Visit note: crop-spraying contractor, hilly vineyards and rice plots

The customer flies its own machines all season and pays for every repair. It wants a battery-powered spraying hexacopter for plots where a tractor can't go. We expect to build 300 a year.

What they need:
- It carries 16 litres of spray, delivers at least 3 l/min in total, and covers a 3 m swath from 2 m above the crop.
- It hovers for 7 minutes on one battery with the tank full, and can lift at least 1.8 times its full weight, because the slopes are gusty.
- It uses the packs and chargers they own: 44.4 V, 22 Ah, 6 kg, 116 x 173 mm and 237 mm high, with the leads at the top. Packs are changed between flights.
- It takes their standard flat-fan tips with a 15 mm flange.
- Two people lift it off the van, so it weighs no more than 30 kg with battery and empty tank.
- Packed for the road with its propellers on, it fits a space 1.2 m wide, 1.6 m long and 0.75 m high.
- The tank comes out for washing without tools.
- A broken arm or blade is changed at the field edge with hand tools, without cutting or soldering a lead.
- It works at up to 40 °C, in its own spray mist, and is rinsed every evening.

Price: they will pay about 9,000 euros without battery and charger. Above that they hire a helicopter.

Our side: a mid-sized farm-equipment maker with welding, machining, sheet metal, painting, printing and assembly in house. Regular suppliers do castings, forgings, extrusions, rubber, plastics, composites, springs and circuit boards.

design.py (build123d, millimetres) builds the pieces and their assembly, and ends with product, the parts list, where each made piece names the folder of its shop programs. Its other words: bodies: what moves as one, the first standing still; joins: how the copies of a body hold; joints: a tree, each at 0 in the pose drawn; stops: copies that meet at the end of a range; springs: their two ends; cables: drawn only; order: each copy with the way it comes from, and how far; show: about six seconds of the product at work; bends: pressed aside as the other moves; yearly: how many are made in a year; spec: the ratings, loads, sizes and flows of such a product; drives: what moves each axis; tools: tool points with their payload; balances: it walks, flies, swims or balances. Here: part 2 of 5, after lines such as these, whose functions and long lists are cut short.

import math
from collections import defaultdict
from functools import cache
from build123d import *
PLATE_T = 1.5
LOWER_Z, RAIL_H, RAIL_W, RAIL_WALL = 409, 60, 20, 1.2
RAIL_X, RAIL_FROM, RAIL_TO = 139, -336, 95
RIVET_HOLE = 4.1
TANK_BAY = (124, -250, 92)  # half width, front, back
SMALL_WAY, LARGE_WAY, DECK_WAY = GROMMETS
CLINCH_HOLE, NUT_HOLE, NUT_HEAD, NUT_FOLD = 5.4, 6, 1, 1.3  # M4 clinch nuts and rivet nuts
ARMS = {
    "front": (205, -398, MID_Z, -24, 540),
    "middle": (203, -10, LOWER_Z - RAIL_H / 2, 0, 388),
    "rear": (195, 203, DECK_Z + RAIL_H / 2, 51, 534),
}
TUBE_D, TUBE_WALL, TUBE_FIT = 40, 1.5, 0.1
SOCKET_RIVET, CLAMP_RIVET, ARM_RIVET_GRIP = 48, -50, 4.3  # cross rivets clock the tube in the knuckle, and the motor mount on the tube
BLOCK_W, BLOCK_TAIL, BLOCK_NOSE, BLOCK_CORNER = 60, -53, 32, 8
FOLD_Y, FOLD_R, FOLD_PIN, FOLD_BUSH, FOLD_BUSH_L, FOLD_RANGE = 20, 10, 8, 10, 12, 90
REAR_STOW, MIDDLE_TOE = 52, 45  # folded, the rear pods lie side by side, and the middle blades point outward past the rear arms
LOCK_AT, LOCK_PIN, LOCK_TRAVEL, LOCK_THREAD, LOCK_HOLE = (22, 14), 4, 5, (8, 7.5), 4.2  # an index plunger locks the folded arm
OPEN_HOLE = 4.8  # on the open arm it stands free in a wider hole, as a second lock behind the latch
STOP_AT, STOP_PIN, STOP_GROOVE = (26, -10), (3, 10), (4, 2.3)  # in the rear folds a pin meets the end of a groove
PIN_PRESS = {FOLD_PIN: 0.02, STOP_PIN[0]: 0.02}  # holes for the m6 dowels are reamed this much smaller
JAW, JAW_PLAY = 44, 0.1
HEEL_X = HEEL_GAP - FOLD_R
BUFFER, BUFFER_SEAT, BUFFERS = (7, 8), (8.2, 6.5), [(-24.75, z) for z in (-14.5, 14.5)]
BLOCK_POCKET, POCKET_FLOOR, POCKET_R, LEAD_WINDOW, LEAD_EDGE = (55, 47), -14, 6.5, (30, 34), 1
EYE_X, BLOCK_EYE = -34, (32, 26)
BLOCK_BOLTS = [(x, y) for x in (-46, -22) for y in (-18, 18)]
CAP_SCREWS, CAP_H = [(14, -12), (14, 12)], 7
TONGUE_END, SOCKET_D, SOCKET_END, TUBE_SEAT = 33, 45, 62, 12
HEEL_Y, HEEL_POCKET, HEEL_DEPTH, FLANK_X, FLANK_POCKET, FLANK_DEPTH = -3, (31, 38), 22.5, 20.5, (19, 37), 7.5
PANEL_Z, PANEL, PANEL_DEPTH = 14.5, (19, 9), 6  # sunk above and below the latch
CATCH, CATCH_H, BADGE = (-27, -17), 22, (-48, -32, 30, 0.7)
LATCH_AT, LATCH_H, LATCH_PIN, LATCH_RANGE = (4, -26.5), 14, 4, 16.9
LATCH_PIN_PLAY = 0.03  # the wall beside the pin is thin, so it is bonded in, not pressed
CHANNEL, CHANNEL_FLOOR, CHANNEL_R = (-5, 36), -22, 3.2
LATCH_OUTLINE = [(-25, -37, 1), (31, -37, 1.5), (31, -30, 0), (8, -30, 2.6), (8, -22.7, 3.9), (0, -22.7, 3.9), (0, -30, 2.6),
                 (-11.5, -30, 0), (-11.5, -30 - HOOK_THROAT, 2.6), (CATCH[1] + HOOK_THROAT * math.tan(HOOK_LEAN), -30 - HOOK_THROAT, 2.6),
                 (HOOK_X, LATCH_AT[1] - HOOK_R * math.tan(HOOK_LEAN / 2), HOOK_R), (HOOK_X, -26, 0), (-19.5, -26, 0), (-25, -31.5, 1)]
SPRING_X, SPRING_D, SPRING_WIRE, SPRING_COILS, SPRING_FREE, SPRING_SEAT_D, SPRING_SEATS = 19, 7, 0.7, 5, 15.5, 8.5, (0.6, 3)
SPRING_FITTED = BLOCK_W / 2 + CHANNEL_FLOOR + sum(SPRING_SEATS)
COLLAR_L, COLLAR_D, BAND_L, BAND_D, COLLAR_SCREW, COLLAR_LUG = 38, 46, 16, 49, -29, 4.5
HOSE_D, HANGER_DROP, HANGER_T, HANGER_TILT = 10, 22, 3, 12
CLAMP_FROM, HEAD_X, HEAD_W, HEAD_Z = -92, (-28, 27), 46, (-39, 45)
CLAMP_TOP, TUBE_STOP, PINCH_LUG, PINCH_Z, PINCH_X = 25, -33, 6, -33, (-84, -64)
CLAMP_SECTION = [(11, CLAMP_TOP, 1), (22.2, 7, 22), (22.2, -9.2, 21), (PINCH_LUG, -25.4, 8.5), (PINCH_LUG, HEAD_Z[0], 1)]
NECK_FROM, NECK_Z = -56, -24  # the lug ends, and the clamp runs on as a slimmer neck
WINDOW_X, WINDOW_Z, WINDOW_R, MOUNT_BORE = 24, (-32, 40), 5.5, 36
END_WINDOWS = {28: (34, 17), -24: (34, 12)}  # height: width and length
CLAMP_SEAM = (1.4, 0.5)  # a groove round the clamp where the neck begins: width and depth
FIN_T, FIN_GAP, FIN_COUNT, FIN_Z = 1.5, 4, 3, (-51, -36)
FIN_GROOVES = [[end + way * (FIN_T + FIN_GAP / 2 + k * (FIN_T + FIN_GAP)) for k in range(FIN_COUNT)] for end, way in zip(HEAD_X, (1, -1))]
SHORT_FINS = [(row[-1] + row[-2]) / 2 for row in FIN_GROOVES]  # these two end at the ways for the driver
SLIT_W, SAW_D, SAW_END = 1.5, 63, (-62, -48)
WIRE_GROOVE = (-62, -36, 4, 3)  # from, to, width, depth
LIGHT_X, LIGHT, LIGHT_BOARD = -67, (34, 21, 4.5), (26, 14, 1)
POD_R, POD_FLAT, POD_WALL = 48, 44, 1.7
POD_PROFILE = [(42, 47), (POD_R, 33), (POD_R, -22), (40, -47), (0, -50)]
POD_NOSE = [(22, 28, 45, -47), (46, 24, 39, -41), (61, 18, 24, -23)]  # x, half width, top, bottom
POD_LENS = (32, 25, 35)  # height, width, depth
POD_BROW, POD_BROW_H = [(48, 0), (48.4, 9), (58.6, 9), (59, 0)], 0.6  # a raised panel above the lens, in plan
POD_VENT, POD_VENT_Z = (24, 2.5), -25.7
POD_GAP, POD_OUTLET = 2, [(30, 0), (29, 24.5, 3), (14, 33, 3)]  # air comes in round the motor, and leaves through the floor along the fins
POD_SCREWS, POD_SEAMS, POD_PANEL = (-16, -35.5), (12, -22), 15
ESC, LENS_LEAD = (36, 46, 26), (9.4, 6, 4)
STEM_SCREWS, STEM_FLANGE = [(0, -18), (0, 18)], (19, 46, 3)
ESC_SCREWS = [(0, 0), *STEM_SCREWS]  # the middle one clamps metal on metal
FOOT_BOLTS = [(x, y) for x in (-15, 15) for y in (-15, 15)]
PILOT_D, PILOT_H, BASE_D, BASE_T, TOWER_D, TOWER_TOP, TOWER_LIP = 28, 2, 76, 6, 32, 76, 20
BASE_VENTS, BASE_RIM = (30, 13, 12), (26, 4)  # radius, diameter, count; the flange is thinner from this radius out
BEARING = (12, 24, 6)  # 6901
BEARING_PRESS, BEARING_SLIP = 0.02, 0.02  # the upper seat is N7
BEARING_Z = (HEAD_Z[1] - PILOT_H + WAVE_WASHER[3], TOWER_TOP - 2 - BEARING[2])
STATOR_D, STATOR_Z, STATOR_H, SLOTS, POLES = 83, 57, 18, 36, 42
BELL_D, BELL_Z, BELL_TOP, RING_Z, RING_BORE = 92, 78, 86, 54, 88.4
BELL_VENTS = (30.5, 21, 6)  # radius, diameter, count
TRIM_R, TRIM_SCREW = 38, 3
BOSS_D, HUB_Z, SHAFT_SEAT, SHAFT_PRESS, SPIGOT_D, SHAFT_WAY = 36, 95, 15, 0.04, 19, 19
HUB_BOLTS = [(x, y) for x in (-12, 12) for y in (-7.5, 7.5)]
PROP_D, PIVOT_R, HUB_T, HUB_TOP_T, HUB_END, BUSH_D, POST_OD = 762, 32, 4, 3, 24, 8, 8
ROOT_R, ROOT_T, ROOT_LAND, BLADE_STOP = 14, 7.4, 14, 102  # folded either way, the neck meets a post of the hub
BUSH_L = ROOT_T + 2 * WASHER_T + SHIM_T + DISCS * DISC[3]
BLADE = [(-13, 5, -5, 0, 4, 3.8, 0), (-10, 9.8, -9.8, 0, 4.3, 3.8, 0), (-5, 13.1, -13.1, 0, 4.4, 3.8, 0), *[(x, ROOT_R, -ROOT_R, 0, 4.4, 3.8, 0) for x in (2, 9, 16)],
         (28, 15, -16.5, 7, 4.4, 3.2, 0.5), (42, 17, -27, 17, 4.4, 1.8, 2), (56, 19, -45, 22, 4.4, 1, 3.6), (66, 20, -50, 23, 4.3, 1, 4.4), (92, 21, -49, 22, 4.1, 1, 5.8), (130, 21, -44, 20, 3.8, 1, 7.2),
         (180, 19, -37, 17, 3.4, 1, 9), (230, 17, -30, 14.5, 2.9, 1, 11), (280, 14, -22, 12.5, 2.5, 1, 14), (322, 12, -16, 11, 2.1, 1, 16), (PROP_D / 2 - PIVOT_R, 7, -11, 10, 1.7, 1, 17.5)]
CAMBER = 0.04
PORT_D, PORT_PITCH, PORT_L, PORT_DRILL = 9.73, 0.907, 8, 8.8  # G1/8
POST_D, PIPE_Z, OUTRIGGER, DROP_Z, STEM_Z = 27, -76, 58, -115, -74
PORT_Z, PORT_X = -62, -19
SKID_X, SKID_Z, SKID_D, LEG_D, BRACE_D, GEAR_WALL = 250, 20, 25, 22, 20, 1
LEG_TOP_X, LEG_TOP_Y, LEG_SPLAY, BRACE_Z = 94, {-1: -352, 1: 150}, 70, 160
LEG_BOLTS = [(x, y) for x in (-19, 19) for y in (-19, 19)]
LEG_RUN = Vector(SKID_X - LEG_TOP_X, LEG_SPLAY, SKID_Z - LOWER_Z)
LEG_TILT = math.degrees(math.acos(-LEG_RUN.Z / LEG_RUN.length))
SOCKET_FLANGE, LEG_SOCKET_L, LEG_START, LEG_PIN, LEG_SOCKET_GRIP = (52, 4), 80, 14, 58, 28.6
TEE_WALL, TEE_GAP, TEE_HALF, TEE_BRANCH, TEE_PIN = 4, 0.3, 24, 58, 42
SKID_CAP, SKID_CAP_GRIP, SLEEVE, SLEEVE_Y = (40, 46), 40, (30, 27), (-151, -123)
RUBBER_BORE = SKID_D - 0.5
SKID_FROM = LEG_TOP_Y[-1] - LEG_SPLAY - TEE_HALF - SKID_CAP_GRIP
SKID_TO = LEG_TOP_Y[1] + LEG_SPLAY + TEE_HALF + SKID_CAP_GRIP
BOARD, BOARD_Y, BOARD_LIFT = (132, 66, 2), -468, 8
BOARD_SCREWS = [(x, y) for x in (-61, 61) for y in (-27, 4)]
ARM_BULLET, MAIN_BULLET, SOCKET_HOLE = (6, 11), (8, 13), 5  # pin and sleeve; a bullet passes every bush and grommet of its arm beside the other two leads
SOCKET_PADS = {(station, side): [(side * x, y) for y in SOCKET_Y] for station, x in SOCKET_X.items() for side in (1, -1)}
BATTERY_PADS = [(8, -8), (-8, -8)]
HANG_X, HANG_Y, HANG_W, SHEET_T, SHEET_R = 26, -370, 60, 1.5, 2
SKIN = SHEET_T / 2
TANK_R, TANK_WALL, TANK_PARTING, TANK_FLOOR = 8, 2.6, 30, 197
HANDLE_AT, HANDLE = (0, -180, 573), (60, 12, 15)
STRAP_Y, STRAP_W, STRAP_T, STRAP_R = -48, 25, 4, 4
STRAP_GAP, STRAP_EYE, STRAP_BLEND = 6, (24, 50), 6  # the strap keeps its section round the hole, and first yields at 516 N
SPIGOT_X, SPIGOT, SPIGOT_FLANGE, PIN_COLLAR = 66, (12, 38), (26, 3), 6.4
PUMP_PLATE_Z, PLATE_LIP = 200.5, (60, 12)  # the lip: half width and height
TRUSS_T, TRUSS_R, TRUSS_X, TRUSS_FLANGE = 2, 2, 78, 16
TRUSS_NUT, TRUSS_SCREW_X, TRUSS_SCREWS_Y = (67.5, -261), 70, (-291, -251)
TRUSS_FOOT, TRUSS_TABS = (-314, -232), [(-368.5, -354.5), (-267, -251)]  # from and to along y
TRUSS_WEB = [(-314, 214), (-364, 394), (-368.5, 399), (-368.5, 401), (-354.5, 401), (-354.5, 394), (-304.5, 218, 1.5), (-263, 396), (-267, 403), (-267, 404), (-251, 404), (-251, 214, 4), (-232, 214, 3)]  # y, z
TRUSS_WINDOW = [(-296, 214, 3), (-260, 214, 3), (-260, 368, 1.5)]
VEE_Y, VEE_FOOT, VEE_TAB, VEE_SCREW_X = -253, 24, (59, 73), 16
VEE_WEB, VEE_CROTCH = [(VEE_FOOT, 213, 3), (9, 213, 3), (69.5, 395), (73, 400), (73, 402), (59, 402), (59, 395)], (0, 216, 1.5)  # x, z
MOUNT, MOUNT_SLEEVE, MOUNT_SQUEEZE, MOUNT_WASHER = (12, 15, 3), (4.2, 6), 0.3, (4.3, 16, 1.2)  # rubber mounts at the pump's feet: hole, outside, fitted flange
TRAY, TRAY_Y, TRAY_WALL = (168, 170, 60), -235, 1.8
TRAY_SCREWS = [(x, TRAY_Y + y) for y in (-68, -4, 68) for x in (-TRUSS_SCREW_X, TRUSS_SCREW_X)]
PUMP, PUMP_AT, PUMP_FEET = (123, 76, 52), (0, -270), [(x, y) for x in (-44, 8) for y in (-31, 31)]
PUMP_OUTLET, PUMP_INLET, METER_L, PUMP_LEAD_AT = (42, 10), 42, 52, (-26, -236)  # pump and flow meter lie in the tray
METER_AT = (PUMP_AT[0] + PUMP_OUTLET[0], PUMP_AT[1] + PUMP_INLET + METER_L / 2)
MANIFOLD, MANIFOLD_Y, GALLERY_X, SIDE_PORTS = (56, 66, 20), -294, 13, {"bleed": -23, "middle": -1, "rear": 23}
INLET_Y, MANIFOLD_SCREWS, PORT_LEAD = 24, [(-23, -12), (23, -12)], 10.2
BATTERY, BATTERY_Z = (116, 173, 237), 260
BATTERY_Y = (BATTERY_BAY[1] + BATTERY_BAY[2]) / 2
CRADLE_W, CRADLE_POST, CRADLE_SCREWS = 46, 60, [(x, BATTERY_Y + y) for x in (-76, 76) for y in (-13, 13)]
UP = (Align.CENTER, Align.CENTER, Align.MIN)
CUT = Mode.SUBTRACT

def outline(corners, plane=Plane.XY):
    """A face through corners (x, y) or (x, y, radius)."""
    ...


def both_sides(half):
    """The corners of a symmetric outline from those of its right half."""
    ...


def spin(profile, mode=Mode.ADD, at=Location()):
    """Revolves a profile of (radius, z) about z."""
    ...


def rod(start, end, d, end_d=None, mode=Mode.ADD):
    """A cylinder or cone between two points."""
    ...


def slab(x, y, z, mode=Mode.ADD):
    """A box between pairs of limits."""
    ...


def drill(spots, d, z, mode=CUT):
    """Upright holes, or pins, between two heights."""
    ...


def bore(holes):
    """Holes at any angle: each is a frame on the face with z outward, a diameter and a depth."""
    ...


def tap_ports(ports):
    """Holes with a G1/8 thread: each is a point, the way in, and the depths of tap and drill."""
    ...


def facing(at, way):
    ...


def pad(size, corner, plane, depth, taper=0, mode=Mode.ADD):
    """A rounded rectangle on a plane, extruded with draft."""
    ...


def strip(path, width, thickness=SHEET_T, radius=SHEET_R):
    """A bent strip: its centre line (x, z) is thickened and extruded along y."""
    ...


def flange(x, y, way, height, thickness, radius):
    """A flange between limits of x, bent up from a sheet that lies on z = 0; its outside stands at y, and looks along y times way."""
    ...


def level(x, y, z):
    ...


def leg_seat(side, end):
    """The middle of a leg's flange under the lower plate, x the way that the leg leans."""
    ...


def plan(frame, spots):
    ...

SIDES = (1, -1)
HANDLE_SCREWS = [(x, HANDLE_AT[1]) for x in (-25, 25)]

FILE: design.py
@cache
def make_handle():
    """A bridge on two feet; z runs across it."""
    length, width, height = HANDLE
    with BuildPart() as handle:
        right = [(length / 2, 0), (length / 2, 3), (19.5, 3, 1), (18, height, 4.5)]
        under = [(16.8, 0, 2), (15.2, height - 3.6, 1.5)]
        extrude(outline([*both_sides(right), *both_sides(under)[::-1]]), width / 2, both=True)
        extrude(outline([(0, -width / 2), (height, 0.3 - width / 2), (height, width / 2 - 0.3), (0, width / 2)], Plane.YZ), length, both=True, mode=Mode.INTERSECT)
        for x, _ in HANDLE_SCREWS:
            rod((x, -1, 0), (x, 4, 0), 4.5, mode=CUT)
    return handle.part


STRAP_X, STRAP_Z, STRAP_TOP = TANK_BAY[0] + 0.5 - STRAP_T / 2, TANK_FLOOR - SPIGOT_FLANGE[1] - STRAP_GAP - STRAP_T / 2, LOWER_Z - NUT_HEAD - STRAP_T / 2
STRAP_PATH = both_sides([(RAIL_X + 10, STRAP_TOP), (STRAP_X, STRAP_TOP), (STRAP_X, STRAP_Z + 27), (STRAP_X - 23, STRAP_Z)])


@cache
def make_tank_strap():
    with BuildPart() as strap:
        strip(STRAP_PATH, STRAP_W, STRAP_T, STRAP_R)
        faces = (STRAP_Z - STRAP_T / 2, STRAP_Z + STRAP_T / 2)
        drill([(SPIGOT_X, 0)], STRAP_EYE[1], faces, Mode.ADD)
        fillet(strap.edges().filter_by(Axis.Z).filter_by(lambda e: abs(e.center().X - SPIGOT_X) < STRAP_EYE[1] / 2 - 1), STRAP_BLEND)
        drill([(SPIGOT_X, 0)], STRAP_EYE[0], faces)
        drill(both_sides([(RAIL_X, 0)]), 4.5, (STRAP_TOP - STRAP_T, LOWER_Z))
    return strap.part


PUMP_BOLTS = [(PUMP_AT[0] + x, PUMP_AT[1] + y) for x, y in PUMP_FEET]
RISER_AT = (PUMP_AT[0] + PUMP_OUTLET[0], PUMP_AT[1] + PUMP_OUTLET[1])
TRUSS_SCREWS, VEE_SCREWS = both_sides([(TRUSS_SCREW_X, y) for y in TRUSS_SCREWS_Y]), both_sides([(VEE_SCREW_X, TRUSS_NUT[1])])
TRUSS_LOW, TRUSS_TOPS = PUMP_PLATE_Z + PLATE_T, (LOWER_Z - SOCKET_FLANGE[1], LOWER_Z - NUT_HEAD)  # the front tab lies under a leg socket, the rear one under a rivet nut
VEE_TOP = TRUSS_TOPS[1] - TRUSS_T
PLATE_FLANGES = [((-PLATE_LIP[0], PLATE_LIP[0]), TRAY_Y - TRAY[1] / 2 - SHEET_R - PLATE_T - 1, -1, PLATE_LIP[1])]


@cache
def make_pump_plate():
    with BuildPart() as plate:
        pad(TRAY[:2], 16, level(0, TRAY_Y, 0), PLATE_T)
        flange(*PLATE_FLANGES[0], PLATE_T, SHEET_R)
        drill(TRUSS_SCREWS + VEE_SCREWS + TRAY_SCREWS[:4], 4.5, (0, PLATE_T))
        drill(PUMP_BOLTS, MOUNT[0], (0, PLATE_T))
        drill(TRAY_SCREWS[4:], CLINCH_HOLE, (0, PLATE_T))
        drill([RISER_AT], 20, (0, PLATE_T))
        drill([PUMP_LEAD_AT], SMALL_WAY, (0, PLATE_T))
    return plate.part


def truss_frame(side):
    """The outside of a truss; y points up and z inward."""
    return Plane((side * TRUSS_X, 0, 0), x_dir=(0, -side, 0), z_dir=(-side, 0, 0)).location


def truss_nuts(side):
    return [at for at in TRUSS_SCREWS + TRAY_SCREWS[:4] if at[0] * side > 0]


def truss_bolt(side):
    """The bolt of the front leg that a truss shares."""
    return min(plan(leg_seat(side, -1), LEG_BOLTS), key=lambda at: abs(at[0]))


def flange_holes(frame, spots, z, way, d):
    """Upright holes through a flange whose outside lies at z and looks up or down, in the frame of their piece."""
    return [(frame.inverse() * facing((x, y, z), (0, 0, way)), d, TRUSS_T + 1) for x, y in spots]


def truss_flanges(side):
    return [([-side * y for y in span], z, way, TRUSS_FLANGE) for span, z, way in zip((TRUSS_FOOT, *TRUSS_TABS), (TRUSS_LOW, *TRUSS_TOPS), (-1, 1, 1))]


def truss_holes(side):
    frame, tabs = truss_frame(side), (truss_bolt(side), (side * TRUSS_NUT[0], TRUSS_NUT[1]))
    return flange_holes(frame, truss_nuts(side), TRUSS_LOW, -1, CLINCH_HOLE) + [hole for at, z in zip(tabs, TRUSS_TOPS) for hole in flange_holes(frame, [at], z, 1, 4.5)]


@cache
def make_pump_truss(side):
    root = TRUSS_LOW + TRUSS_R + TRUSS_T
    with BuildPart() as truss:
        for corners, mode in (([(TRUSS_FOOT[0], root), *TRUSS_WEB, (TRUSS_FOOT[1], root)], Mode.ADD), (TRUSS_WINDOW, CUT)):
            extrude(outline([(-side * y, *rest) for y, *rest in corners]), TRUSS_T, mode=mode)
        for sizes in truss_flanges(side):
            flange(*sizes, TRUSS_T, TRUSS_R)
        bore(truss_holes(side))
    return truss.part


VEE_AT = Plane((0, VEE_Y, 0), x_dir=(1, 0, 0), z_dir=(0, -1, 0)).location
VEE_FLANGES = [((-VEE_FOOT, VEE_FOOT), TRUSS_LOW, -1, TRUSS_FLANGE), *[([side * x for x in VEE_TAB], VEE_TOP, 1, TRUSS_FLANGE) for side in SIDES]]
VEE_HOLES = flange_holes(VEE_AT, VEE_SCREWS, TRUSS_LOW, -1, CLINCH_HOLE) + flange_holes(VEE_AT, both_sides([TRUSS_NUT]), VEE_TOP, 1, 4.5)


@cache
def make_pump_brace():
    right = [(VEE_FOOT, TRUSS_LOW + TRUSS_R + TRUSS_T), *VEE_WEB]
    with BuildPart() as brace:
        extrude(outline([*right, VEE_CROTCH, *both_sides(right)[len(right):]]), TRUSS_T)
        for sizes in VEE_FLANGES:
            flange(*sizes, TRUSS_T, TRUSS_R)
        bore(VEE_HOLES)
    return brace.part


def tray_skin(inset=0):
    w, length, depth = TRAY
    with BuildPart(mode=Mode.PRIVATE) as skin:
        pad((w - 2 * inset, length - 2 * inset), 16 - inset, Plane.XY, inset - depth, 2)
        fillet(skin.faces().sort_by(Axis.Z)[0].edges(), 9 - inset)
    return skin.part


TRAY_WELLS = [(x, y - TRAY_Y) for x, y in TRAY_SCREWS]
TRAY_RIBS = [(0, 0.8 - TRAY[1] / 2, 0), *[(side * (TRAY[0] / 2 - 0.8), y, 90) for side in SIDES for y in (-40, 0, 40)]]
SUCTION_Z = -26
TRAY_HOLES = [(facing((METER_AT[0], TRAY[1] / 2 - 0.5, SUCTION_Z - MOUNT[2]), (0, 1, 0)), 14, 6)]


@cache
def make_pump_tray(drilled=True):
    with BuildPart() as tray:
        add(tray_skin())
        for x, y, turn in TRAY_RIBS:
            pad((5, 4), 1, Plane(Pos(x, y) * Rot(0, 0, turn)), 12 - TRAY[2], 1.2)
        pad((8, 4), 1.5, level(40, 0.8 - TRAY[1] / 2, 0), -26, 1.2)  # a short lug on the front
        add(tray_skin(TRAY_WALL), mode=CUT)
        for x, y in TRAY_WELLS:
            rod((x, y, 1.5 - TRAY[2]), (x, y, 0), 15, 12.6)
            rod((x, y, -1 - TRAY[2]), (x, y, -TRAY_WALL), 11, 8.6, CUT)
        drill(TRAY_WELLS, 4.5, (-4, 0))
        drill([(-40, 50), (40, -50)], 5, (-TRAY[2], 4 - TRAY[2]))  # drains
        bore(TRAY_HOLES * drilled)
    return tray.part


@cache
def make_manifold():
    length, width, height = MANIFOLD
    with BuildPart() as block:
        Box(length, width, height)
        tap_ports(MANIFOLD_PORTS.values())
        for at, way, *_ in MANIFOLD_PORTS.values():  # a chamfer takes the burr off each sealing face
            spin([(0, 0), (PORT_LEAD / 2, 0), (0, PORT_LEAD / 2)], CUT, facing(at, way))
        drill(MANIFOLD_SCREWS, 4.5, (-height, height))
    return block.part


MANIFOLD_PORTS = {  # two galleries from the front meet the side ports, of which the middle pair is bored through
    **{(name, side): ((side * MANIFOLD[0] / 2, y, -1), (-side, 0, 0), PORT_L, MANIFOLD[0] / 2 + 1 if name == "middle" else MANIFOLD[0] / 2 - GALLERY_X - 1) for name, y in SIDE_PORTS.items() for side in SIDES},
    **{("front", side): ((side * GALLERY_X, -MANIFOLD[1] / 2, 0), (0, 1, 0), PORT_L, MANIFOLD[1] / 2 + SIDE_PORTS["rear"] + 2) for side in SIDES},
    "inlet": ((GALLERY_X, INLET_Y, -MANIFOLD[2] / 2), (0, 0, 1), PORT_L + 2, PORT_L + 4),
}

# Battery holder
CRADLE_X, CRADLE_Z = BATTERY[0] / 2 + 2.5, LOWER_Z - CRADLE_POST
CRADLE_PATH = both_sides([(CRADLE_X + 25, CRADLE_Z - SKIN), (CRADLE_X, CRADLE_Z - SKIN), (CRADLE_X, BATTERY_Z - SKIN)])
BATTERY_TOP = BATTERY_Z + BATTERY[2]


@cache
def make_battery_cradle():
    with BuildPart() as cradle:
        strip(CRADLE_PATH, CRADLE_W)
        drill([(x, y - BATTERY_Y) for x, y in CRADLE_SCREWS], 4.5, (CRADLE_Z - 3, CRADLE_Z))
        drill([(-26, 0), (26, 0)], 24, (BATTERY_Z - 3, BATTERY_Z))
        rod((-2 * CRADLE_X, 0, (BATTERY_Z + CRADLE_Z) / 2), (2 * CRADLE_X, 0, (BATTERY_Z + CRADLE_Z) / 2), 28, mode=CUT)
    return cradle.part


# Landing gear

def leg_way(side=1, end=1):
    return Vector(side * LEG_RUN.X, end * LEG_RUN.Y, LEG_RUN.Z).normalized()


SKID_ANGLE = math.degrees(math.acos(leg_way().Y))
BRACE_ANGLE = math.degrees(math.acos(leg_way().X))
BRACE_S = (LOWER_Z - BRACE_Z) / -leg_way().Z  # along the leg from its flange
LEG_END = LEG_RUN.length - SKID_D / 2 - 4.5
BRACE_X = LEG_TOP_X + leg_way().X * BRACE_S
BRACE_L = 2 * (BRACE_X - LEG_D / 2 - 7.5)


def leg_frame(side, end):
    """On the axis of a leg at its flange, z up the leg."""
    return leg_seat(side, end) * Rot(0, -LEG_TILT, 0)


def leg_pins(side, end):
    """The three cross bolts of a leg: how far down it, and their direction."""
    way = leg_way(side, end)
    return [(LEG_PIN, Plane(leg_frame(side, end)).y_dir), (BRACE_S, way.cross(Vector(1, 0, 0)).normalized()), (LEG_RUN.length - TEE_PIN, way.cross(Vector(0, 1, 0)).normalized())]


def leg_holes(hand):
    """The cross holes in the leg's own frame."""
    turn = Plane((0, 0, 0), x_dir=Plane(leg_frame(hand, 1)).x_dir, z_dir=Plane(leg_frame(hand, 1)).z_dir)
    return [(-s, turn.to_local_coords(way)) for s, way in leg_pins(hand, 1)]


def round_tube(d, z0, z1):
    spin([(d / 2 - GEAR_WALL, z0), (d / 2, z0), (d / 2, z1), (d / 2 - GEAR_WALL, z1)])


@cache
def make_leg(hand):
    with BuildPart() as leg:
        round_tube(LEG_D, -LEG_END, -LEG_START)
        for z, way in leg_holes(hand):
            rod(Vector(0, 0, z) - way * LEG_D, Vector(0, 0, z) + way * LEG_D, 4.2, mode=CUT)
    return leg.part


SKID_PINS = [LEG_TOP_Y[end] + end * LEG_SPLAY for end in (-1, 1)]
BRACE_PINS = [side * (BRACE_X - TEE_PIN) for side in SIDES]


@cache
def make_skid():
    with BuildPart() as skid:
        round_tube(SKID_D, SKID_FROM, SKID_TO)
        for z in SKID_PINS:
            rod((-SKID_D, 0, z), (SKID_D, 0, z), 4.2, mode=CUT)
    return skid.part


@cache
def make_brace():
    with BuildPart() as brace:
        round_tube(BRACE_D, -BRACE_L / 2, BRACE_L / 2)
        for z in BRACE_PINS:
            rod((-BRACE_D, 0, z), (BRACE_D, 0, z), 4.2, mode=CUT)
    return brace.part


TEES = {"skid": (SKID_D, LEG_D, SKID_ANGLE), "brace": (LEG_D, BRACE_D, BRACE_ANGLE)}


def tee_branch(kind, hand):
    angle = math.radians(TEES[kind][2])
    return Vector(math.cos(angle), hand * math.sin(angle), 0)


@cache
def make_tee_half(kind, hand):
    """Half of a tee, open toward -z: one tube runs along x, the other ends in the branch. Two cross bolts draw a pair onto the tubes."""
    (main, branch, _), way = TEES[kind], tee_branch(kind, hand)
    along_x, along_branch = Rot(0, 90, 0), Plane((0, 0, 0), z_dir=way).location
    with BuildPart() as half:
        r = main / 2 + TEE_WALL
        spin([(0, -TEE_HALF), (r - 3.5, -TEE_HALF), (r, 1.5 - TEE_HALF), (r, TEE_HALF - 1.5), (r - 3.5, TEE_HALF), (0, TEE_HALF)], at=along_x)
        r = branch / 2 + TEE_WALL - 0.5
        spin([(0, 0), (r, 0), (r, TEE_BRANCH - 1.5), (r - 3, TEE_BRANCH), (0, TEE_BRANCH)], at=along_branch)
        for at, d in ((Vector(), main), (way * TEE_PIN, branch)):  # seats for head and nut
            rod(at, at + Vector(0, 0, d / 2 + TEE_WALL), 11, 10)
            drill([(at.X, at.Y)], 4.4, (0, main))
        rod((-TEE_HALF - 1, 0, 0), (TEE_HALF + 1, 0, 0), main, mode=CUT)
        rod((0, 0, 0), way * (TEE_BRANCH + 1), branch, mode=CUT)
        split(bisect_by=Plane.XY.offset(TEE_GAP))
    return half.part


SOCKET_HOLES = [(facing((0, 0, -LEG_SOCKET_L), (0, 0, -1)), LEG_D + 0.1, LEG_SOCKET_L - LEG_START), (facing((0, LEG_SOCKET_GRIP / 2, -LEG_PIN), (0, 1, 0)), 4.2, LEG_SOCKET_GRIP + 2),
                *[(Rot(0, LEG_TILT, 0) * Pos(x, y), 4.5, SOCKET_FLANGE[1] + 1) for x, y in LEG_BOLTS]]


@cache
def make_leg_socket(drilled=True):
    """z runs up the leg, and the flange lies at the leg's tilt."""
    seat, (size, thick) = Rot(0, LEG_TILT, 0), SOCKET_FLANGE
    with BuildPart() as socket:
        rod((0, 0, 20), (0, 0, -LEG_SOCKET_L), LEG_D + 8.4, LEG_D + 5.9)
        for turn in (0, 90, 180, 270):  # gussets
            loft([outline([(x, y * k) for x, y in ((12, -1.4), (reach, -1.4), (reach, 1.4), (12, 1.4))], Plane(Rot(0, 0, turn) * Pos(0, 0, z))) for reach, z, k in ((24, 12, 1), (13.5, -50, 0.6))], ruled=True)
        split(bisect_by=Plane(seat), keep=Keep.BOTTOM)
        faces = ((Plane(seat), size / 2), (Plane(Pos(0, 0, -thick / math.cos(math.radians(LEG_TILT))) * seat), size / 2 - 0.15))
        loft([outline([(x * half, y * half, 6) for x, y in ((1, -1), (1, 1), (-1, 1), (-1, -1))], plane) for plane, half in faces], ruled=True)
        rod((0, 0, -LEG_SOCKET_L), (0, 0, -LEG_START), LEG_D - 0.1, LEG_D - 1.8, CUT)
        rod((0, 0, -LEG_START), (0, 0, 20), LEG_D - 1.8, LEG_D + 0.2, CUT)
        bore(SOCKET_HOLES * drilled)
    return socket.part


@cache
def make_skid_cap():
    d, length = SKID_CAP
    with BuildPart() as cap:
        spin([(RUBBER_BORE / 2, 0), (d / 2 - 2, 0), (d / 2, 2), (d / 2, length - 8), (d / 2 - 3, length - 5), (d / 2 - 3.2, length - 1.5), (d / 2 - 4.5, length), (d / 2 - 6, length), (d / 2 - 6.5, length - 1),
              (0, length - 1), (0, SKID_CAP_GRIP), (RUBBER_BORE / 2, SKID_CAP_GRIP)])
    return cap.part


@cache
def make_skid_sleeve():
    with BuildPart() as sleeve:
        Cylinder(SLEEVE[0] / 2, SLEEVE[1])
        Cylinder(RUBBER_BORE / 2, SLEEVE[1], mode=CUT)
    return sleeve.part


# Folds. Block and knuckle are the same above and below, so the left arms take them upside down.

BLOCK_OUTLINE = [(BLOCK_TAIL, -BLOCK_W / 2), (BLOCK_NOSE - BLOCK_CORNER, -BLOCK_W / 2), (BLOCK_NOSE, BLOCK_CORNER - BLOCK_W / 2),
                 (BLOCK_NOSE, BLOCK_W / 2 - BLOCK_CORNER), (BLOCK_NOSE - BLOCK_CORNER, BLOCK_W / 2), (BLOCK_TAIL, BLOCK_W / 2)]


def swept(at, fold):
    """The place on the knuckle that lies under a place on the block, with the arm folded by an angle."""
    return plan(Pos(0, FOLD_Y) * Rot(0, 0, -fold) * Pos(0, -FOLD_Y), [at])[0]

LOCK_HOLES = [(swept(LOCK_AT, fold), d, depth) for fold, d, depth in ((0, OPEN_HOLE, 4.6), (REAR_STOW, LOCK_HOLE, 6), (FOLD_RANGE, LOCK_HOLE, 6))]  # place, diameter and depth; the last two break into the way for the leads
STOP_END = REAR_STOW - math.degrees((STOP_GROOVE[0] - STOP_PIN[0]) / 2 / math.dist(STOP_AT, (0, FOLD_Y)))
STOP_ARC = [swept(STOP_AT, fold) for fold in (0, STOP_END / 2, STOP_END)]


@cache
def make_root_block():
    half = BLOCK_W / 2
    with BuildPart() as block:
        extrude(outline(BLOCK_OUTLINE), RAIL_H / 2, both=True)
        slab((-FOLD_R, BLOCK_NOSE), (-half, half), (-JAW / 2, JAW / 2), CUT)
        pad(BLOCK_POCKET, POCKET_R, Plane.YZ.offset(POCKET_FLOOR), BLOCK_TAIL - POCKET_FLOOR, mode=CUT)
        pad(LEAD_WINDOW, POCKET_R, Plane.YZ.offset(POCKET_FLOOR), -POCKET_FLOOR, mode=CUT)
        chamfer(block.faces().filter_by(Plane.YZ).filter_by_position(Axis.X, -FOLD_R - 0.1, 0.1 - FOLD_R)[0].inner_wires()[0].edges(), LEAD_EDGE)
        pad((CATCH[1] - CATCH[0], CATCH_H), 3.2, Plane((sum(CATCH) / 2, -half, 0), (1, 0, 0), (0, 1, 0)), 8, mode=CUT)
        pad((BADGE[1] - BADGE[0], BADGE[2]), 3.2, Plane((sum(BADGE[:2]) / 2, -half, 0), (1, 0, 0), (0, 1, 0)), BADGE[3], mode=CUT)
        through = (-RAIL_H / 2, RAIL_H / 2)
        drill([(0, FOLD_Y)], FOLD_PIN - PIN_PRESS[FOLD_PIN], through)
        drill(BLOCK_BOLTS, 5, through)
        drill(CAP_SCREWS, 3, through)
        drill([LOCK_AT], LOCK_THREAD[0], through)
        drill([STOP_AT], STOP_PIN[0] - PIN_PRESS[STOP_PIN[0]], (0, RAIL_H / 2))
        pad(BLOCK_EYE, POCKET_R, level(EYE_X, 0, -RAIL_H / 2), RAIL_H, mode=CUT)
    return block.part


@cache
def make_knuckle():
    half, high = BLOCK_W / 2, JAW / 2 - JAW_PLAY
    with BuildPart() as knuckle:
        extrude(outline([(-FOLD_R, -half), (TONGUE_END, -half), (TONGUE_END, half), (-FOLD_R, half, FOLD_R)]), high, both=True)
        slab((-FOLD_R, HEEL_X), (-half, half), (-high, high), CUT)
        seat = (TUBE_D + TUBE_FIT) / 2
        spin([(0, TONGUE_END), (SOCKET_D / 2, TONGUE_END), (SOCKET_D / 2, SOCKET_END), (0, SOCKET_END)], at=Rot(0, 90, 0))
        spin([(0, TUBE_SEAT), (seat, TUBE_SEAT), (seat, SOCKET_END - 0.6), (seat + 0.6, SOCKET_END), (0, SOCKET_END)], CUT, Rot(0, 90, 0))
        pad(HEEL_POCKET, POCKET_R, Plane((-FOLD_R, HEEL_Y, 0), (0, 1, 0), (1, 0, 0)), HEEL_DEPTH, mode=CUT)
        chamfer(knuckle.faces().sort_by(Axis.X)[0].inner_wires()[0].edges(), LEAD_EDGE)
        for y, z in BUFFERS:
            rod((HEEL_X, y, z), (HEEL_X + BUFFER_SEAT[1], y, z), BUFFER_SEAT[0], mode=CUT)
        pad(FLANK_POCKET, CHANNEL_R, Plane((FLANK_X, half, 0), (1, 0, 0), (0, -1, 0)), FLANK_DEPTH, mode=CUT)
        pad((CHANNEL[1] - CHANNEL[0], LATCH_H + 0.4), CHANNEL_R, Plane((sum(CHANNEL) / 2, CHANNEL_FLOOR, 0), (1, 0, 0), (0, -1, 0)), 10, mode=CUT)
        rod((SPRING_X, CHANNEL_FLOOR, 0), (SPRING_X, CHANNEL_FLOOR + SPRING_SEATS[0], 0), SPRING_SEAT_D, mode=CUT)
        drill([(0, FOLD_Y)], FOLD_BUSH, (-high, high))
        drill([LATCH_AT], LATCH_PIN + LATCH_PIN_PLAY, (-high, high))
        for side in SIDES:
            pad(PANEL, CHANNEL_R, Plane((FLANK_X, -half, side * PANEL_Z), (1, 0, 0), (0, 1, 0)), PANEL_DEPTH, mode=CUT)
            bore([(facing((*at, side * high), (0, 0, side)), d, depth) for at, d, depth in LOCK_HOLES])
        with BuildSketch(Plane.XY.offset(high)):
            SlotArc(Edge.make_three_point_arc(*STOP_ARC), STOP_GROOVE[0])
        extrude(amount=-STOP_GROOVE[1], mode=CUT)
        rod((SOCKET_RIVET, -half, 0), (SOCKET_RIVET, half, 0), RIVET_HOLE, mode=CUT)
    return knuckle.part


@cache
def make_latch():
    """A rocker: the spring under its tail keeps the hook in the block's window, and the ramp lets it snap in."""
    with BuildPart() as latch:
        extrude(outline(LATCH_OUTLINE), LATCH_H / 2, both=True)
        drill([LATCH_AT], LATCH_PIN + 0.1, (-LATCH_H, LATCH_H))
        rod((SPRING_X, -BLOCK_W / 2, 0), (SPRING_X, -BLOCK_W / 2 - SPRING_SEATS[1], 0), SPRING_SEAT_D, mode=CUT)
    return latch.part


@cache
def make_latch_spring():
    with BuildPart() as spring:
        Cylinder(SPRING_D / 2, SPRING_FITTED, align=UP)
        Cylinder(SPRING_D / 2 - SPRING_WIRE, SPRING_FITTED, align=UP, mode=CUT)
    return spring.part


def cap_skin(inset=0):
    ring = lambda less, z: outline([(x - less if x > 0 else x + less, y - less if y > 0 else y + less, 2.5) for x, y in [(-FOLD_R, -BLOCK_W / 2), *BLOCK_OUTLINE[1:5], (-FOLD_R, BLOCK_W / 2)]], Plane.XY.offset(z))
    with BuildPart(mode=Mode.PRIVATE) as skin:
        loft([ring(inset - 0.5, 0), ring(inset - 0.2, CAP_H - 3 - inset / 2), ring(inset / 2 + 2.5, CAP_H - inset)], ruled=True)
    return skin.part


@cache
def make_root_cap():
    with BuildPart() as cap:
        add(cap_skin())
        add(cap_skin(2), mode=CUT)
        for x, y in CAP_SCREWS:
            rod((x, y, 0), (x, y, CAP_H - 1), 9.6, 10.2)
            rod((x, y, 2), (x, y, CAP_H), 6.2, 6.6, CUT)
        drill(CAP_SCREWS, 3.4, (0, 2))
    return cap.part


def tube_length(station):
    return ARMS[station][4] + TUBE_STOP - TUBE_SEAT


@cache
def make_arm_tube(station):
    with BuildPart() as tube:
        Cylinder(TUBE_D / 2, tube_length(station), align=UP)
        Cylinder(TUBE_D / 2 - TUBE_WALL, tube_length(station), align=UP, mode=CUT)
        for x in (SOCKET_RIVET, ARMS[station][4] + CLAMP_RIVET):
            rod((0, -TUBE_D, x - TUBE_SEAT), (0, TUBE_D, x - TUBE_SEAT), RIVET_HOLE, mode=CUT)
    return tube.part


def collar_core(side):
    """Half of the bore and the slit; both widen toward the end."""
    end = side * COLLAR_L / 2
    with BuildPart(mode=Mode.PRIVATE) as core:
        rod((0, 0, 0), (end, 0, 0), TUBE_D, TUBE_D + 0.4)
        extrude(outline([(0, -0.9), (end, -1.1), (end, 1.1), (0, 0.9)]), -38)
    return core.part


@cache
def make_collar():
    """Along x, with its slit and lugs below."""
    with BuildPart() as collar:
        half = [(0, COLLAR_L / 2), (COLLAR_D / 2 - 1, COLLAR_L / 2), (COLLAR_D / 2, COLLAR_L / 2 - 1.5), (COLLAR_D / 2, BAND_L / 2 + 1), (BAND_D / 2, BAND_L / 2)]
        spin(half + [(r, -z) for r, z in reversed(half)], at=Rot(0, 90, 0))
        for side in SIDES:
            pad((14, 15), 4, Plane((0, 0, COLLAR_SCREW + 1.2), (1, 0, 0), (0, side, 0)), COLLAR_LUG, 3)
            add(collar_core(side), mode=CUT)
        rod((0, -10, COLLAR_SCREW), (0, 10, COLLAR_SCREW), 4.4, mode=CUT)
    return collar.part


@cache
def make_hose_hanger():
    """The screw passes along y at the origin, and the hose along x below it."""
    with BuildPart() as hanger:
        extrude(outline([(-4.5, 4.5, 4), (4.5, 4.5, 4), (4.5, 6 - HANGER_DROP), (-4.5, 6 - HANGER_DROP)], Plane.XZ), HANGER_T / 2, both=True)
        r = HOSE_D / 2 + 0.2
        spin([(r, -7), (r + 1, -7), (r + 2.8, -5.5), (r + 2.8, 5.5), (r + 1, 7), (r, 7)], at=Pos(0, 0, -HANGER_DROP) * Rot(0, 90, 0))
        rod((0, -3, 0), (0, 3, 0), 4.4, mode=CUT)
    return hanger.part


# Pod

def clamp_section(grow=0):
    return outline(both_sides([(y + grow, z + math.copysign(grow, z) * (z in (CLAMP_TOP, HEAD_Z[0])), r) for y, z, r in CLAMP_SECTION]), Plane.YZ)


def seam_section():
    """The clamp at the floor of its groove."""
    return Face(clamp_section().wire().offset_2d(-CLAMP_SEAM[1]))


@cache
def make_motor_mount():
    low, top = HEAD_Z
    bore = (TUBE_D + TUBE_FIT) / 2
    with BuildPart() as mount:
        extrude(Pos(HEAD_X[0], 0, 0) * clamp_section(), HEAD_X[0] - CLAMP_FROM, dir=(-1, 0, 0))
        extrude(Pos(NECK_FROM, 0, 0) * (clamp_section(2) - seam_section()), CLAMP_SEAM[0], dir=(1, 0, 0), mode=CUT)
        slab((NECK_FROM, HEAD_X[0]), (-HEAD_W, HEAD_W), (low, NECK_Z), CUT)
        slab(HEAD_X, (-HEAD_W / 2, HEAD_W / 2), (FIN_Z[0], top))
        slab([row[-1] for row in FIN_GROOVES], (-HEAD_W, HEAD_W), (FIN_Z[0], low), CUT)  # the land for the nozzle carrier
        for x in FIN_GROOVES[0] + FIN_GROOVES[1]:
            slab((x - FIN_GAP / 2, x + FIN_GAP / 2), (-HEAD_W, HEAD_W), FIN_Z, CUT)
        for x in SHORT_FINS:
            for side in SIDES:
                slab((x - FIN_T, x + FIN_T), (side * max(FOOT_BOLTS)[1], side * HEAD_W), FIN_Z, CUT)
        spin([(0, CLAMP_FROM), (bore + 0.6, CLAMP_FROM), (bore, CLAMP_FROM + 0.6), (bore, TUBE_STOP), (MOUNT_BORE / 2, TUBE_STOP), (MOUNT_BORE / 2, -20), (0, -20)], CUT, Rot(0, 90, 0))
        pad((2 * WINDOW_X, WINDOW_Z[1] - WINDOW_Z[0]), WINDOW_R, Plane((0, -HEAD_W / 2, sum(WINDOW_Z) / 2), (1, 0, 0), (0, 1, 0)), HEAD_W, mode=CUT)
        with BuildSketch(Plane.XZ):  # the slit runs out on the arc of the saw
            with Locations((SAW_END[0] - 40, SAW_END[1])):
                SlotCenterToCenter(80, SAW_D)
        extrude(amount=SLIT_W / 2, both=True, mode=CUT)
        for x in PINCH_X:
            rod((x, 0, PINCH_Z), (x, 12, PINCH_Z), 4.5, mode=CUT)
            rod((x, 0, PINCH_Z), (x, -12, PINCH_Z), 4, mode=CUT)
        with BuildSketch(Plane.XY.offset(CLAMP_TOP)):
            with Locations((sum(WIRE_GROOVE[:2]) / 2 - 3, 0)):
                SlotCenterToCenter(WIRE_GROOVE[1] - WIRE_GROOVE[0], WIRE_GROOVE[2])
        extrude(amount=-WIRE_GROOVE[3], mode=CUT)
        drill([(0, 0)], PILOT_D + 0.05, (top - PILOT_H, top))
        drill([(0, 0)], SHAFT_WAY, (0, top))
        rod((CLAMP_RIVET, -HEAD_W, 0), (CLAMP_RIVET, HEAD_W, 0), RIVET_HOLE, mode=CUT)
        for z, size in END_WINDOWS.items():
            pad(size, WINDOW_R, Plane((0, 0, z), (0, 1, 0), (1, 0, 0)), HEAD_X[1], mode=CUT)
        drill(FOOT_BOLTS, 4.5, (0, top))
        drill(FOOT_BOLTS, 8, (FIN_Z[0], 0))  # the driver reaches the motor screws through these
        drill(ESC_SCREWS, 4.5, (low, 0))
        rod((0, *LENS_LEAD[:2]), (HEAD_X[1], *LENS_LEAD[:2]), LENS_LEAD[2], mode=CUT)
        for side in SIDES:
            rod((POD_SCREW_X, side * HEAD_W / 2, POD_SCREWS[1]), (POD_SCREW_X, side * (HEAD_W / 2 - 8), POD_SCREWS[1]), 3, mode=CUT)
    return mount.part


POD_SCREW_X = 6.5


@cache
def pod_skin(inset=0):
    def station(x, half, top, bottom):
        half, top, bottom = half - inset, top - inset * 1.2, bottom + inset * 1.2
        return outline([(0, top + 0.6), (-half + 7, top), (-half, top - 9), (-half, bottom + 9), (-half + 7, bottom), (0, bottom - 0.6), (half - 7, bottom), (half, bottom + 9), (half, top - 9), (half - 7, top)], Plane.YZ.offset(x))
    with BuildPart(mode=Mode.PRIVATE) as skin:
        spin([(0, POD_PROFILE[0][1] + 1.5 - inset), *[(max(r - inset, 0), z - math.copysign(inset, z) * (0.4 if r == POD_R else 1), 3 - inset if r else 0) for r, z in POD_PROFILE]])
        slab((-60, 60), (inset - POD_FLAT, POD_FLAT - inset), (-60, 60), Mode.INTERSECT)
        loft([station(x - inset * (k == 2), *rest) for k, (x, *rest) in enumerate(POD_NOSE)], ruled=True)
        tip = POD_NOSE[-1][0] - inset
        extrude(outline([(tip, 0), (tip - 1, 50), (-60, 50), (-60, -50), (tip - 1, -50)]), 60, both=True, mode=Mode.INTERSECT)
    return skin.part


POD_SEATS = [(POD_SCREWS[0], ESC[1] / 2), (POD_SCREWS[1], HEAD_W / 2)]  # height, and the face that the well stands on


def pod_openings(mode):
    """For the motor, the fins and the nozzle carrier, the vent, the clamp and the lens."""
    drill([(0, 0)], BASE_D + 2 * POD_GAP, (40, 80), mode)
    extrude(outline(both_sides(POD_OUTLET), Plane.XY.offset(-44)), 36, dir=(0, 0, -1), mode=mode)
    pad(POD_VENT, 1, Plane((0, POD_FLAT - 6, POD_VENT_Z), (1, 0, 0), (0, 1, 0)), 12, 1, mode)
    extrude(Pos(HEAD_X[0], 0, 0) * clamp_section(0.5).split(Plane.XY.offset(NECK_Z - 0.5)), 50, dir=(-1, 0, 0), mode=mode)
    pad((POD_LENS[1] + 1, POD_LENS[0] + 1), 4, Plane.YZ.offset(55), 30, mode=mode)


def pod_core():
    """The hollow of the pod, out to the middle of its wall and through its openings."""
    with BuildPart() as core:
        add(pod_skin(POD_WALL / 2))
        for z, seat in POD_SEATS:
            rod((POD_SCREW_X, seat + 1, z), (POD_SCREW_X, 50, z), 8, 9, CUT)
        pod_openings(Mode.ADD)
    return core.part


@cache
def make_pod_shell(side):
    with BuildPart() as shell:
        add(pod_skin())
        with BuildPart():
            extrude(outline(POD_BROW, Plane.XY.offset(POD_LENS[0] / 2 + 4)), POD_R)
            add(pod_skin(-POD_BROW_H), mode=Mode.INTERSECT)
        add(pod_skin(POD_WALL), mode=CUT)
        with BuildPart():
            for z, seat in POD_SEATS:
                rod((POD_SCREW_X, seat, z), (POD_SCREW_X, 50, z), 9.8, 10.8)
            add(pod_skin(1), mode=Mode.INTERSECT)
        for z, seat in POD_SEATS:
            rod((POD_SCREW_X, seat + 2, z), (POD_SCREW_X, 50, z), 6.2, 7.2, CUT)
            rod((POD_SCREW_X, seat, z), (POD_SCREW_X, 50, z), 3.4, mode=CUT)
        with BuildPart(mode=CUT):  # seams round the waist, and at both ends of the side panel
            for z in POD_SEAMS:
                slab((-38, 44), (0, 50), (z - 0.7, z + 0.7))
            for side_x in (-POD_PANEL, POD_PANEL):
                slab((side_x - 0.7, side_x + 0.7), (0, 50), (POD_SEAMS[0], POD_PROFILE[3][1] + 6))
            add(pod_skin(0.5), mode=CUT)
        pod_openings(CUT)
        split(bisect_by=Plane.XZ.offset(-0.1), keep=Keep.BOTTOM)
        if side < 0:
            mirror(about=Plane.XZ, mode=Mode.REPLACE)
    return shell.part


def lens_skin(size, depth, inset=0):
    with BuildPart(mode=Mode.PRIVATE) as skin:
        pad((size[0] - 2 * inset, size[1] - 2 * inset), 4.5 - inset, Plane.XY, depth - inset, 1.5)
        fillet(skin.faces().sort_by(Axis.Z)[-1].edges(), 2.2 - inset)
    return skin.part


LENS_WALL = 1.5
POD_LENS_FOOT = (POD_LENS[0] + 1.4, POD_LENS[1] + 1.4)


@cache
def make_light_lens():
    with BuildPart() as lens:
        add(lens_skin(LIGHT[:2], LIGHT[2]))
        add(lens_skin(LIGHT[:2], LIGHT[2], LENS_WALL), mode=CUT)
    return lens.part


@cache
def make_pod_lens():
    with BuildPart() as lens:
        add(lens_skin(POD_LENS_FOOT, POD_LENS[2]))
        add(lens_skin(POD_LENS_FOOT, POD_LENS[2], LENS_WALL), mode=CUT)
    return lens.part


@cache
def make_light_board():
    with BuildPart() as board:
        Box(*LIGHT_BOARD, align=UP)
    return board.part


@cache
def make_power_board():
    with BuildPart() as board:
        pad(BOARD[:2], 3, Plane.XY, BOARD[2])
        drill(BOARD_SCREWS, 3.2, (0, BOARD[2]))
        drill([at for pair in (*SOCKET_PADS.values(), BATTERY_PADS) for at in pair], SOCKET_HOLE, (0, BOARD[2]))
    return board.part


# Motor

BASE_FOOT = HEAD_Z[1] - PILOT_H + 0.2
BASE_PROFILE = [(PILOT_D / 2 - 0.4, BASE_FOOT), (PILOT_D / 2, BASE_FOOT + 0.4), (PILOT_D / 2, HEAD_Z[1]), (BASE_D / 2 - 0.5, HEAD_Z[1]), (BASE_D / 2, HEAD_Z[1] + 0.5),
                (BASE_D / 2, HEAD_Z[1] + BASE_RIM[1] - 0.5), (BASE_D / 2 - 0.5, HEAD_Z[1] + BASE_RIM[1]), (BASE_RIM[0], HEAD_Z[1] + BASE_RIM[1]), (BASE_RIM[0] - 2, HEAD_Z[1] + BASE_T),
                (18, HEAD_Z[1] + BASE_T), (18, STATOR_Z), (TOWER_D / 2, STATOR_Z), (TOWER_D / 2, TOWER_TOP - 0.6), (TOWER_D / 2 - 0.6, TOWER_TOP)]
PRESS_R, SLIP_R = (BEARING[1] - BEARING_PRESS) / 2, (BEARING[1] + BEARING_SLIP) / 2  # the upper bearing is pressed under the lip and takes the thrust; the lower one floats
BASE_BORE = [(TOWER_LIP / 2, TOWER_TOP), (TOWER_LIP / 2, BEARING_Z[1] + BEARING[2]), (PRESS_R, BEARING_Z[1] + BEARING[2]), (PRESS_R, BEARING_Z[1]), (SLIP_R, BEARING_Z[1] - 1),
             (SLIP_R, BASE_FOOT + 0.4), (SLIP_R + 0.4, BASE_FOOT)]
polar = lambda radius, count, start=0: [(radius * math.cos(math.radians(start + 360 * k / count)), radius * math.sin(math.radians(start + 360 * k / count))) for k in range(count)]


@cache
def make_motor_base():
    with BuildPart() as base:
        spin(BASE_PROFILE + BASE_BORE)
        drill(FOOT_BOLTS, 4, (HEAD_Z[1], HEAD_Z[1] + BASE_T))
        drill(polar(BASE_VENTS[0], BASE_VENTS[2]), BASE_VENTS[1], (HEAD_Z[1], HEAD_Z[1] + BASE_T))
    return base.part


SPACER = (BEARING[0] + 0.1, 15, BEARING_Z[1] - BEARING_Z[0] - BEARING[2])  # between the inner rings
BLADE_BUSH, HUB_POST = (5.1, BUSH_D, BUSH_L), (4.2, POST_OD, BUSH_L)


def sleeve(bore, outside, length):
    spin([(bore / 2, 0), (outside / 2, 0), (outside / 2, length), (bore / 2, length)])


@cache
def make_bearing_spacer():
    with BuildPart() as spacer:
        sleeve(*SPACER)
    return spacer.part


@cache
def make_blade_bush():
    with BuildPart() as bush:
        sleeve(*BLADE_BUSH)
    return bush.part


@cache
def make_hub_post():
    with BuildPart() as post:
        sleeve(*HUB_POST)
    return post.part


BELL_ROOF = BELL_TOP - 3
BELL_PROFILE = [(RING_BORE / 2 - 0.4, BELL_Z - 2.5), (RING_BORE / 2 - 0.03, BELL_Z - 2.1), (RING_BORE / 2 - 0.03, BELL_Z), (BELL_D / 2, BELL_Z), (BELL_D / 2, BELL_TOP - 2.5), (BELL_D / 2 - 2.5, BELL_TOP),
                (BOSS_D / 2, BELL_TOP), (BOSS_D / 2, HUB_Z - 0.5), (BOSS_D / 2 - 0.5, HUB_Z)]
BELL_BORE = [(SHAFT_SEAT / 2 + 0.5, HUB_Z), (SHAFT_SEAT / 2, HUB_Z - 0.5), (SHAFT_SEAT / 2, BELL_ROOF), (RING_BORE / 2 - 2, BELL_ROOF), (RING_BORE / 2 - 2, BELL_Z - 2.5)]
TRIM_HOLES = polar(TRIM_R, BELL_VENTS[2], 180 / BELL_VENTS[2])


@cache
def make_bell():
    with BuildPart() as bell:
        spin(BELL_PROFILE + BELL_BORE)
        drill(polar(BELL_VENTS[0], BELL_VENTS[2]), BELL_VENTS[1], (BELL_ROOF, BELL_TOP))  # the blade screws end in two of these
        drill(HUB_BOLTS, 4, (BELL_ROOF, HUB_Z))
        drill(TRIM_HOLES, TRIM_SCREW, (BELL_ROOF, BELL_TOP))
    return bell.part


SHAFT_END, SHAFT_D = BEARING_Z[0] + 0.5, BEARING[0] - 0.01  # it slides in, and ends short, so that the washer clamps the inner rings
SHAFT_PROFILE = [(SHAFT_D / 2 - 0.4, SHAFT_END), (SHAFT_D / 2, SHAFT_END + 0.4), (SHAFT_D / 2, BEARING_Z[1] + BEARING[2]), (SHAFT_SEAT / 2 - 0.3, BEARING_Z[1] + BEARING[2]),
                 ((SHAFT_SEAT + SHAFT_PRESS) / 2, BEARING_Z[1] + BEARING[2] + 1), ((SHAFT_SEAT + SHAFT_PRESS) / 2, HUB_Z), (SPIGOT_D / 2, HUB_Z), (SPIGOT_D / 2, HUB_Z + 3), (SPIGOT_D / 2 - 0.5, HUB_Z + 3.5)]
SHAFT_THREAD, SHAFT_PILOT, SHAFT_HOLLOW = 11, 15, [(10, HUB_Z - 18), (7, HUB_Z - 32)]  # the hollow: diameter and floor of each step


@cache
def make_motor_shaft():
    with BuildPart() as shaft:
        top = SHAFT_PROFILE[-1][1]
        spin([*SHAFT_PROFILE, (0, top), (0, SHAFT_END + SHAFT_PILOT + 0.8), (2.1, SHAFT_END + SHAFT_PILOT), (2.1, SHAFT_END + SHAFT_THREAD), (2.5, SHAFT_END + SHAFT_THREAD), (2.5, SHAFT_END)])
        for d, floor in SHAFT_HOLLOW:
            spin([(0, top), (d / 2, top), (d / 2, floor + 0.18 * d), (0, floor)], CUT)
    return shaft.part


# Propeller

PIVOTS = [(-PIVOT_R, 0), (PIVOT_R, 0)]


@cache
def make_hub_plate():
    with BuildPart() as hub:
        with BuildSketch() as shape:
            SlotCenterToCenter(2 * PIVOT_R, HUB_END)
            Circle(BOSS_D / 2 + 1)
            fillet(shape.vertices().filter_by(lambda v: abs(v.X) < 20 and abs(abs(v.Y) - HUB_END / 2) < 0.01), 6)
        extrude(amount=HUB_T)
        drill([(0, 0)], SPIGOT_D + 0.05, (0, HUB_T))
        drill(HUB_BOLTS, 4.2, (0, HUB_T))
        drill(PIVOTS, 5.1, (0, HUB_T))
    return hub.part


@cache
def make_hub_cover():
    with BuildPart() as cover:
        with BuildSketch():
            SlotCenterToCenter(2 * PIVOT_R, HUB_END)
            SlotOverall(14, 11, mode=CUT)
        extrude(amount=HUB_TOP_T)
        drill(HUB_BOLTS, 4.2, (0, HUB_TOP_T))
        drill(PIVOTS, 5.1, (0, HUB_TOP_T))
    return cover.part


def blade_line(row, hand, steps=8):
    """The camber line of a section from the leading edge back, as (y, z, half thickness). The oval of the neck becomes an aerofoil as its edges thin."""
    _, lead, trail, pitch, thick, edge, rise = row
    foil, line = (BLADE[0][5] - edge) / (BLADE[0][5] - BLADE[-1][5]), []
    for k in range(steps + 1):
        s = (1 - math.cos(math.pi * k / steps)) / 2
        y = lead + (trail - lead) * s
        camber = CAMBER * (lead - trail) * 4 * s * (1 - s) * min(pitch / 6, 1)
        swell = foil * 1.3 * math.sqrt(s) * (1 - s) + (1 - foil) * math.sqrt(s * (1 - s))
        line.append((hand * y, rise + y * math.tan(math.radians(pitch)) + camber, edge / 2 + (thick - edge) * swell))
    return line


@cache
def make_blade(hand):
    """Hand 1 turns anticlockwise seen from above. The sections are sized for glass-filled nylon. Blades are conditioned, weighed for their moment, and paired within 20 g mm."""
    with BuildPart() as blade:
        for row in BLADE:
            line = blade_line(row, hand)
            with BuildSketch(Plane.YZ.offset(row[0])):
                with BuildLine():
                    upper = Spline(*[(y, z + t) for y, z, t in line])
                    lower = Spline(*[(y, z - t) for y, z, t in line])
                    Line(upper @ 0, lower @ 0)
                    Line(upper @ 1, lower @ 1)
                make_face()
        loft()
        Cylinder(ROOT_LAND / 2, ROOT_T)  # the eye, which the washers bear on
        Cylinder(BUSH_D / 2 + 0.1, BUSH_L, mode=CUT)
    return blade.part


# Nozzle carriers: the flange lies under the motor mount, and the hose comes in along x

STEM_TOP = HEAD_Z[0]
BRACKET_PORTS = [((PORT_X, 0, PIPE_Z), (1, 0, 0), PORT_L, PORT_L + 2), ((OUTRIGGER, 0, DROP_Z), (0, 0, 1), PORT_L, PORT_L + 2)]
STEM_PORTS = [((PORT_X, 0, PORT_Z), (1, 0, 0), PORT_L, PORT_L + 2), ((0, 0, STEM_Z), (0, 0, 1), PORT_L, PORT_L + 2)]


def stem_flange():
    w, length, thick = STEM_FLANGE
    extrude(outline([(-w / 2, -length / 2 + 4, 3), (0, -length / 2, 5), (w / 2, -length / 2 + 4, 3), (w / 2 + 0.6, 0), (w / 2, length / 2 - 4, 3), (0, length / 2, 5), (-w / 2, length / 2 - 4, 3), (-w / 2 - 0.6, 0)], Plane.XY.offset(STEM_TOP)), thick + 1, dir=(0, 0, -1))
    low = STEM_TOP - thick  # the underside rises a little toward both ends, for draft
    extrude(outline([(0, low - 0.2), (28, low + 0.2), (28, low - 2), (-28, low - 2), (-28, low + 0.2)], Plane.YZ), w, both=True, mode=CUT)


@cache
def bracket_cores():
    """The hollows of the nozzle bracket, by the way that their cores draw: up, down and toward the hose."""
    def pipe():
        rod((-20, 0, PIPE_Z), (20, 0, PIPE_Z), 11.6, mode=CUT)
        rod((-20, 0, PIPE_Z), (PORT_X + PORT_L + 5, 0, PIPE_Z), 13, mode=CUT)
    with BuildPart(mode=Mode.PRIVATE) as upper:
        spin([(0, STEM_TOP), (10.7, STEM_TOP), (10.4, PIPE_Z + 13.5), (8.6, PIPE_Z + 10.5), (8.4, PIPE_Z + 1.4), (0, PIPE_Z + 1.4)])
        pipe()
        drill(STEM_SCREWS, 4.4, (STEM_TOP - STEM_FLANGE[2], STEM_TOP), Mode.ADD)
    with BuildPart(mode=Mode.PRIVATE) as lower:
        rod((0, 0, PIPE_Z - 22), (0, 0, PIPE_Z - 1.4), 17.4, 16.6)
        pipe()
        rod((OUTRIGGER, 0, DROP_Z), (OUTRIGGER, 0, PIPE_Z + 5), 8.6, 7.8)
    with BuildPart(mode=Mode.PRIVATE) as inlet:
        rod((PORT_X, 0, PIPE_Z), (PORT_X + PORT_L, 0, PIPE_Z), 8.6, 8.4)
        rod((PORT_X + PORT_L, 0, PIPE_Z), (OUTRIGGER - 2, 0, PIPE_Z), 6.8, 5.6)
    return upper.part, lower.part, inlet.part


@cache
def make_nozzle_bracket(tapped=True):
    with BuildPart() as bracket:
        stem_flange()
        spin([(0, STEM_TOP), (POST_D / 2, STEM_TOP), (POST_D / 2, PIPE_Z + 12), (11.5, PIPE_Z + 9), (11.5, PIPE_Z - 20), (10, PIPE_Z - 22), (0, PIPE_Z - 22)])
        rod((PORT_X, 0, PIPE_Z), (-7, 0, PIPE_Z), 15)
        rod((-4, 0, PIPE_Z), (OUTRIGGER - 1, 0, PIPE_Z), 12)
        spin([(0, PIPE_Z + 8.6), (8.2, PIPE_Z + 8, 1.5), (8.2, PIPE_Z - 7), (7.4, PIPE_Z - 9), (7.4, DROP_Z + 12), (8.4, DROP_Z + 10), (8.4, DROP_Z), (0, DROP_Z)], at=Pos(OUTRIGGER, 0, 0))
        with BuildSketch(Plane((9, 0, PIPE_Z - 13), x_dir=(0, 1, 0), z_dir=(OUTRIGGER - 15, 0, DROP_Z - PIPE_Z + 19))):  # the strut
            Ellipse(2.2, 3.6)
        extrude(amount=math.hypot(OUTRIGGER - 15, DROP_Z - PIPE_Z + 19))
        for core in bracket_cores():
            add(core, mode=CUT)
        tap_ports(BRACKET_PORTS * tapped)
    return bracket.part


@cache
def stem_cores():
    with BuildPart(mode=Mode.PRIVATE) as upper:
        rod((0, 0, STEM_TOP), (0, 0, PORT_Z + 9), POST_D - 5.6, POST_D - 6.4)
        drill(STEM_SCREWS, 4.4, (STEM_TOP - STEM_FLANGE[2], STEM_TOP), Mode.ADD)
    with BuildPart(mode=Mode.PRIVATE) as lower:
        rod((0, 0, STEM_Z), (0, 0, PORT_Z + 5.5), 8.6, 8.2)
    with BuildPart(mode=Mode.PRIVATE) as inlet:
        rod((PORT_X, 0, PORT_Z), (-2, 0, PORT_Z), 8.6, 8)
    return upper.part, lower.part, inlet.part
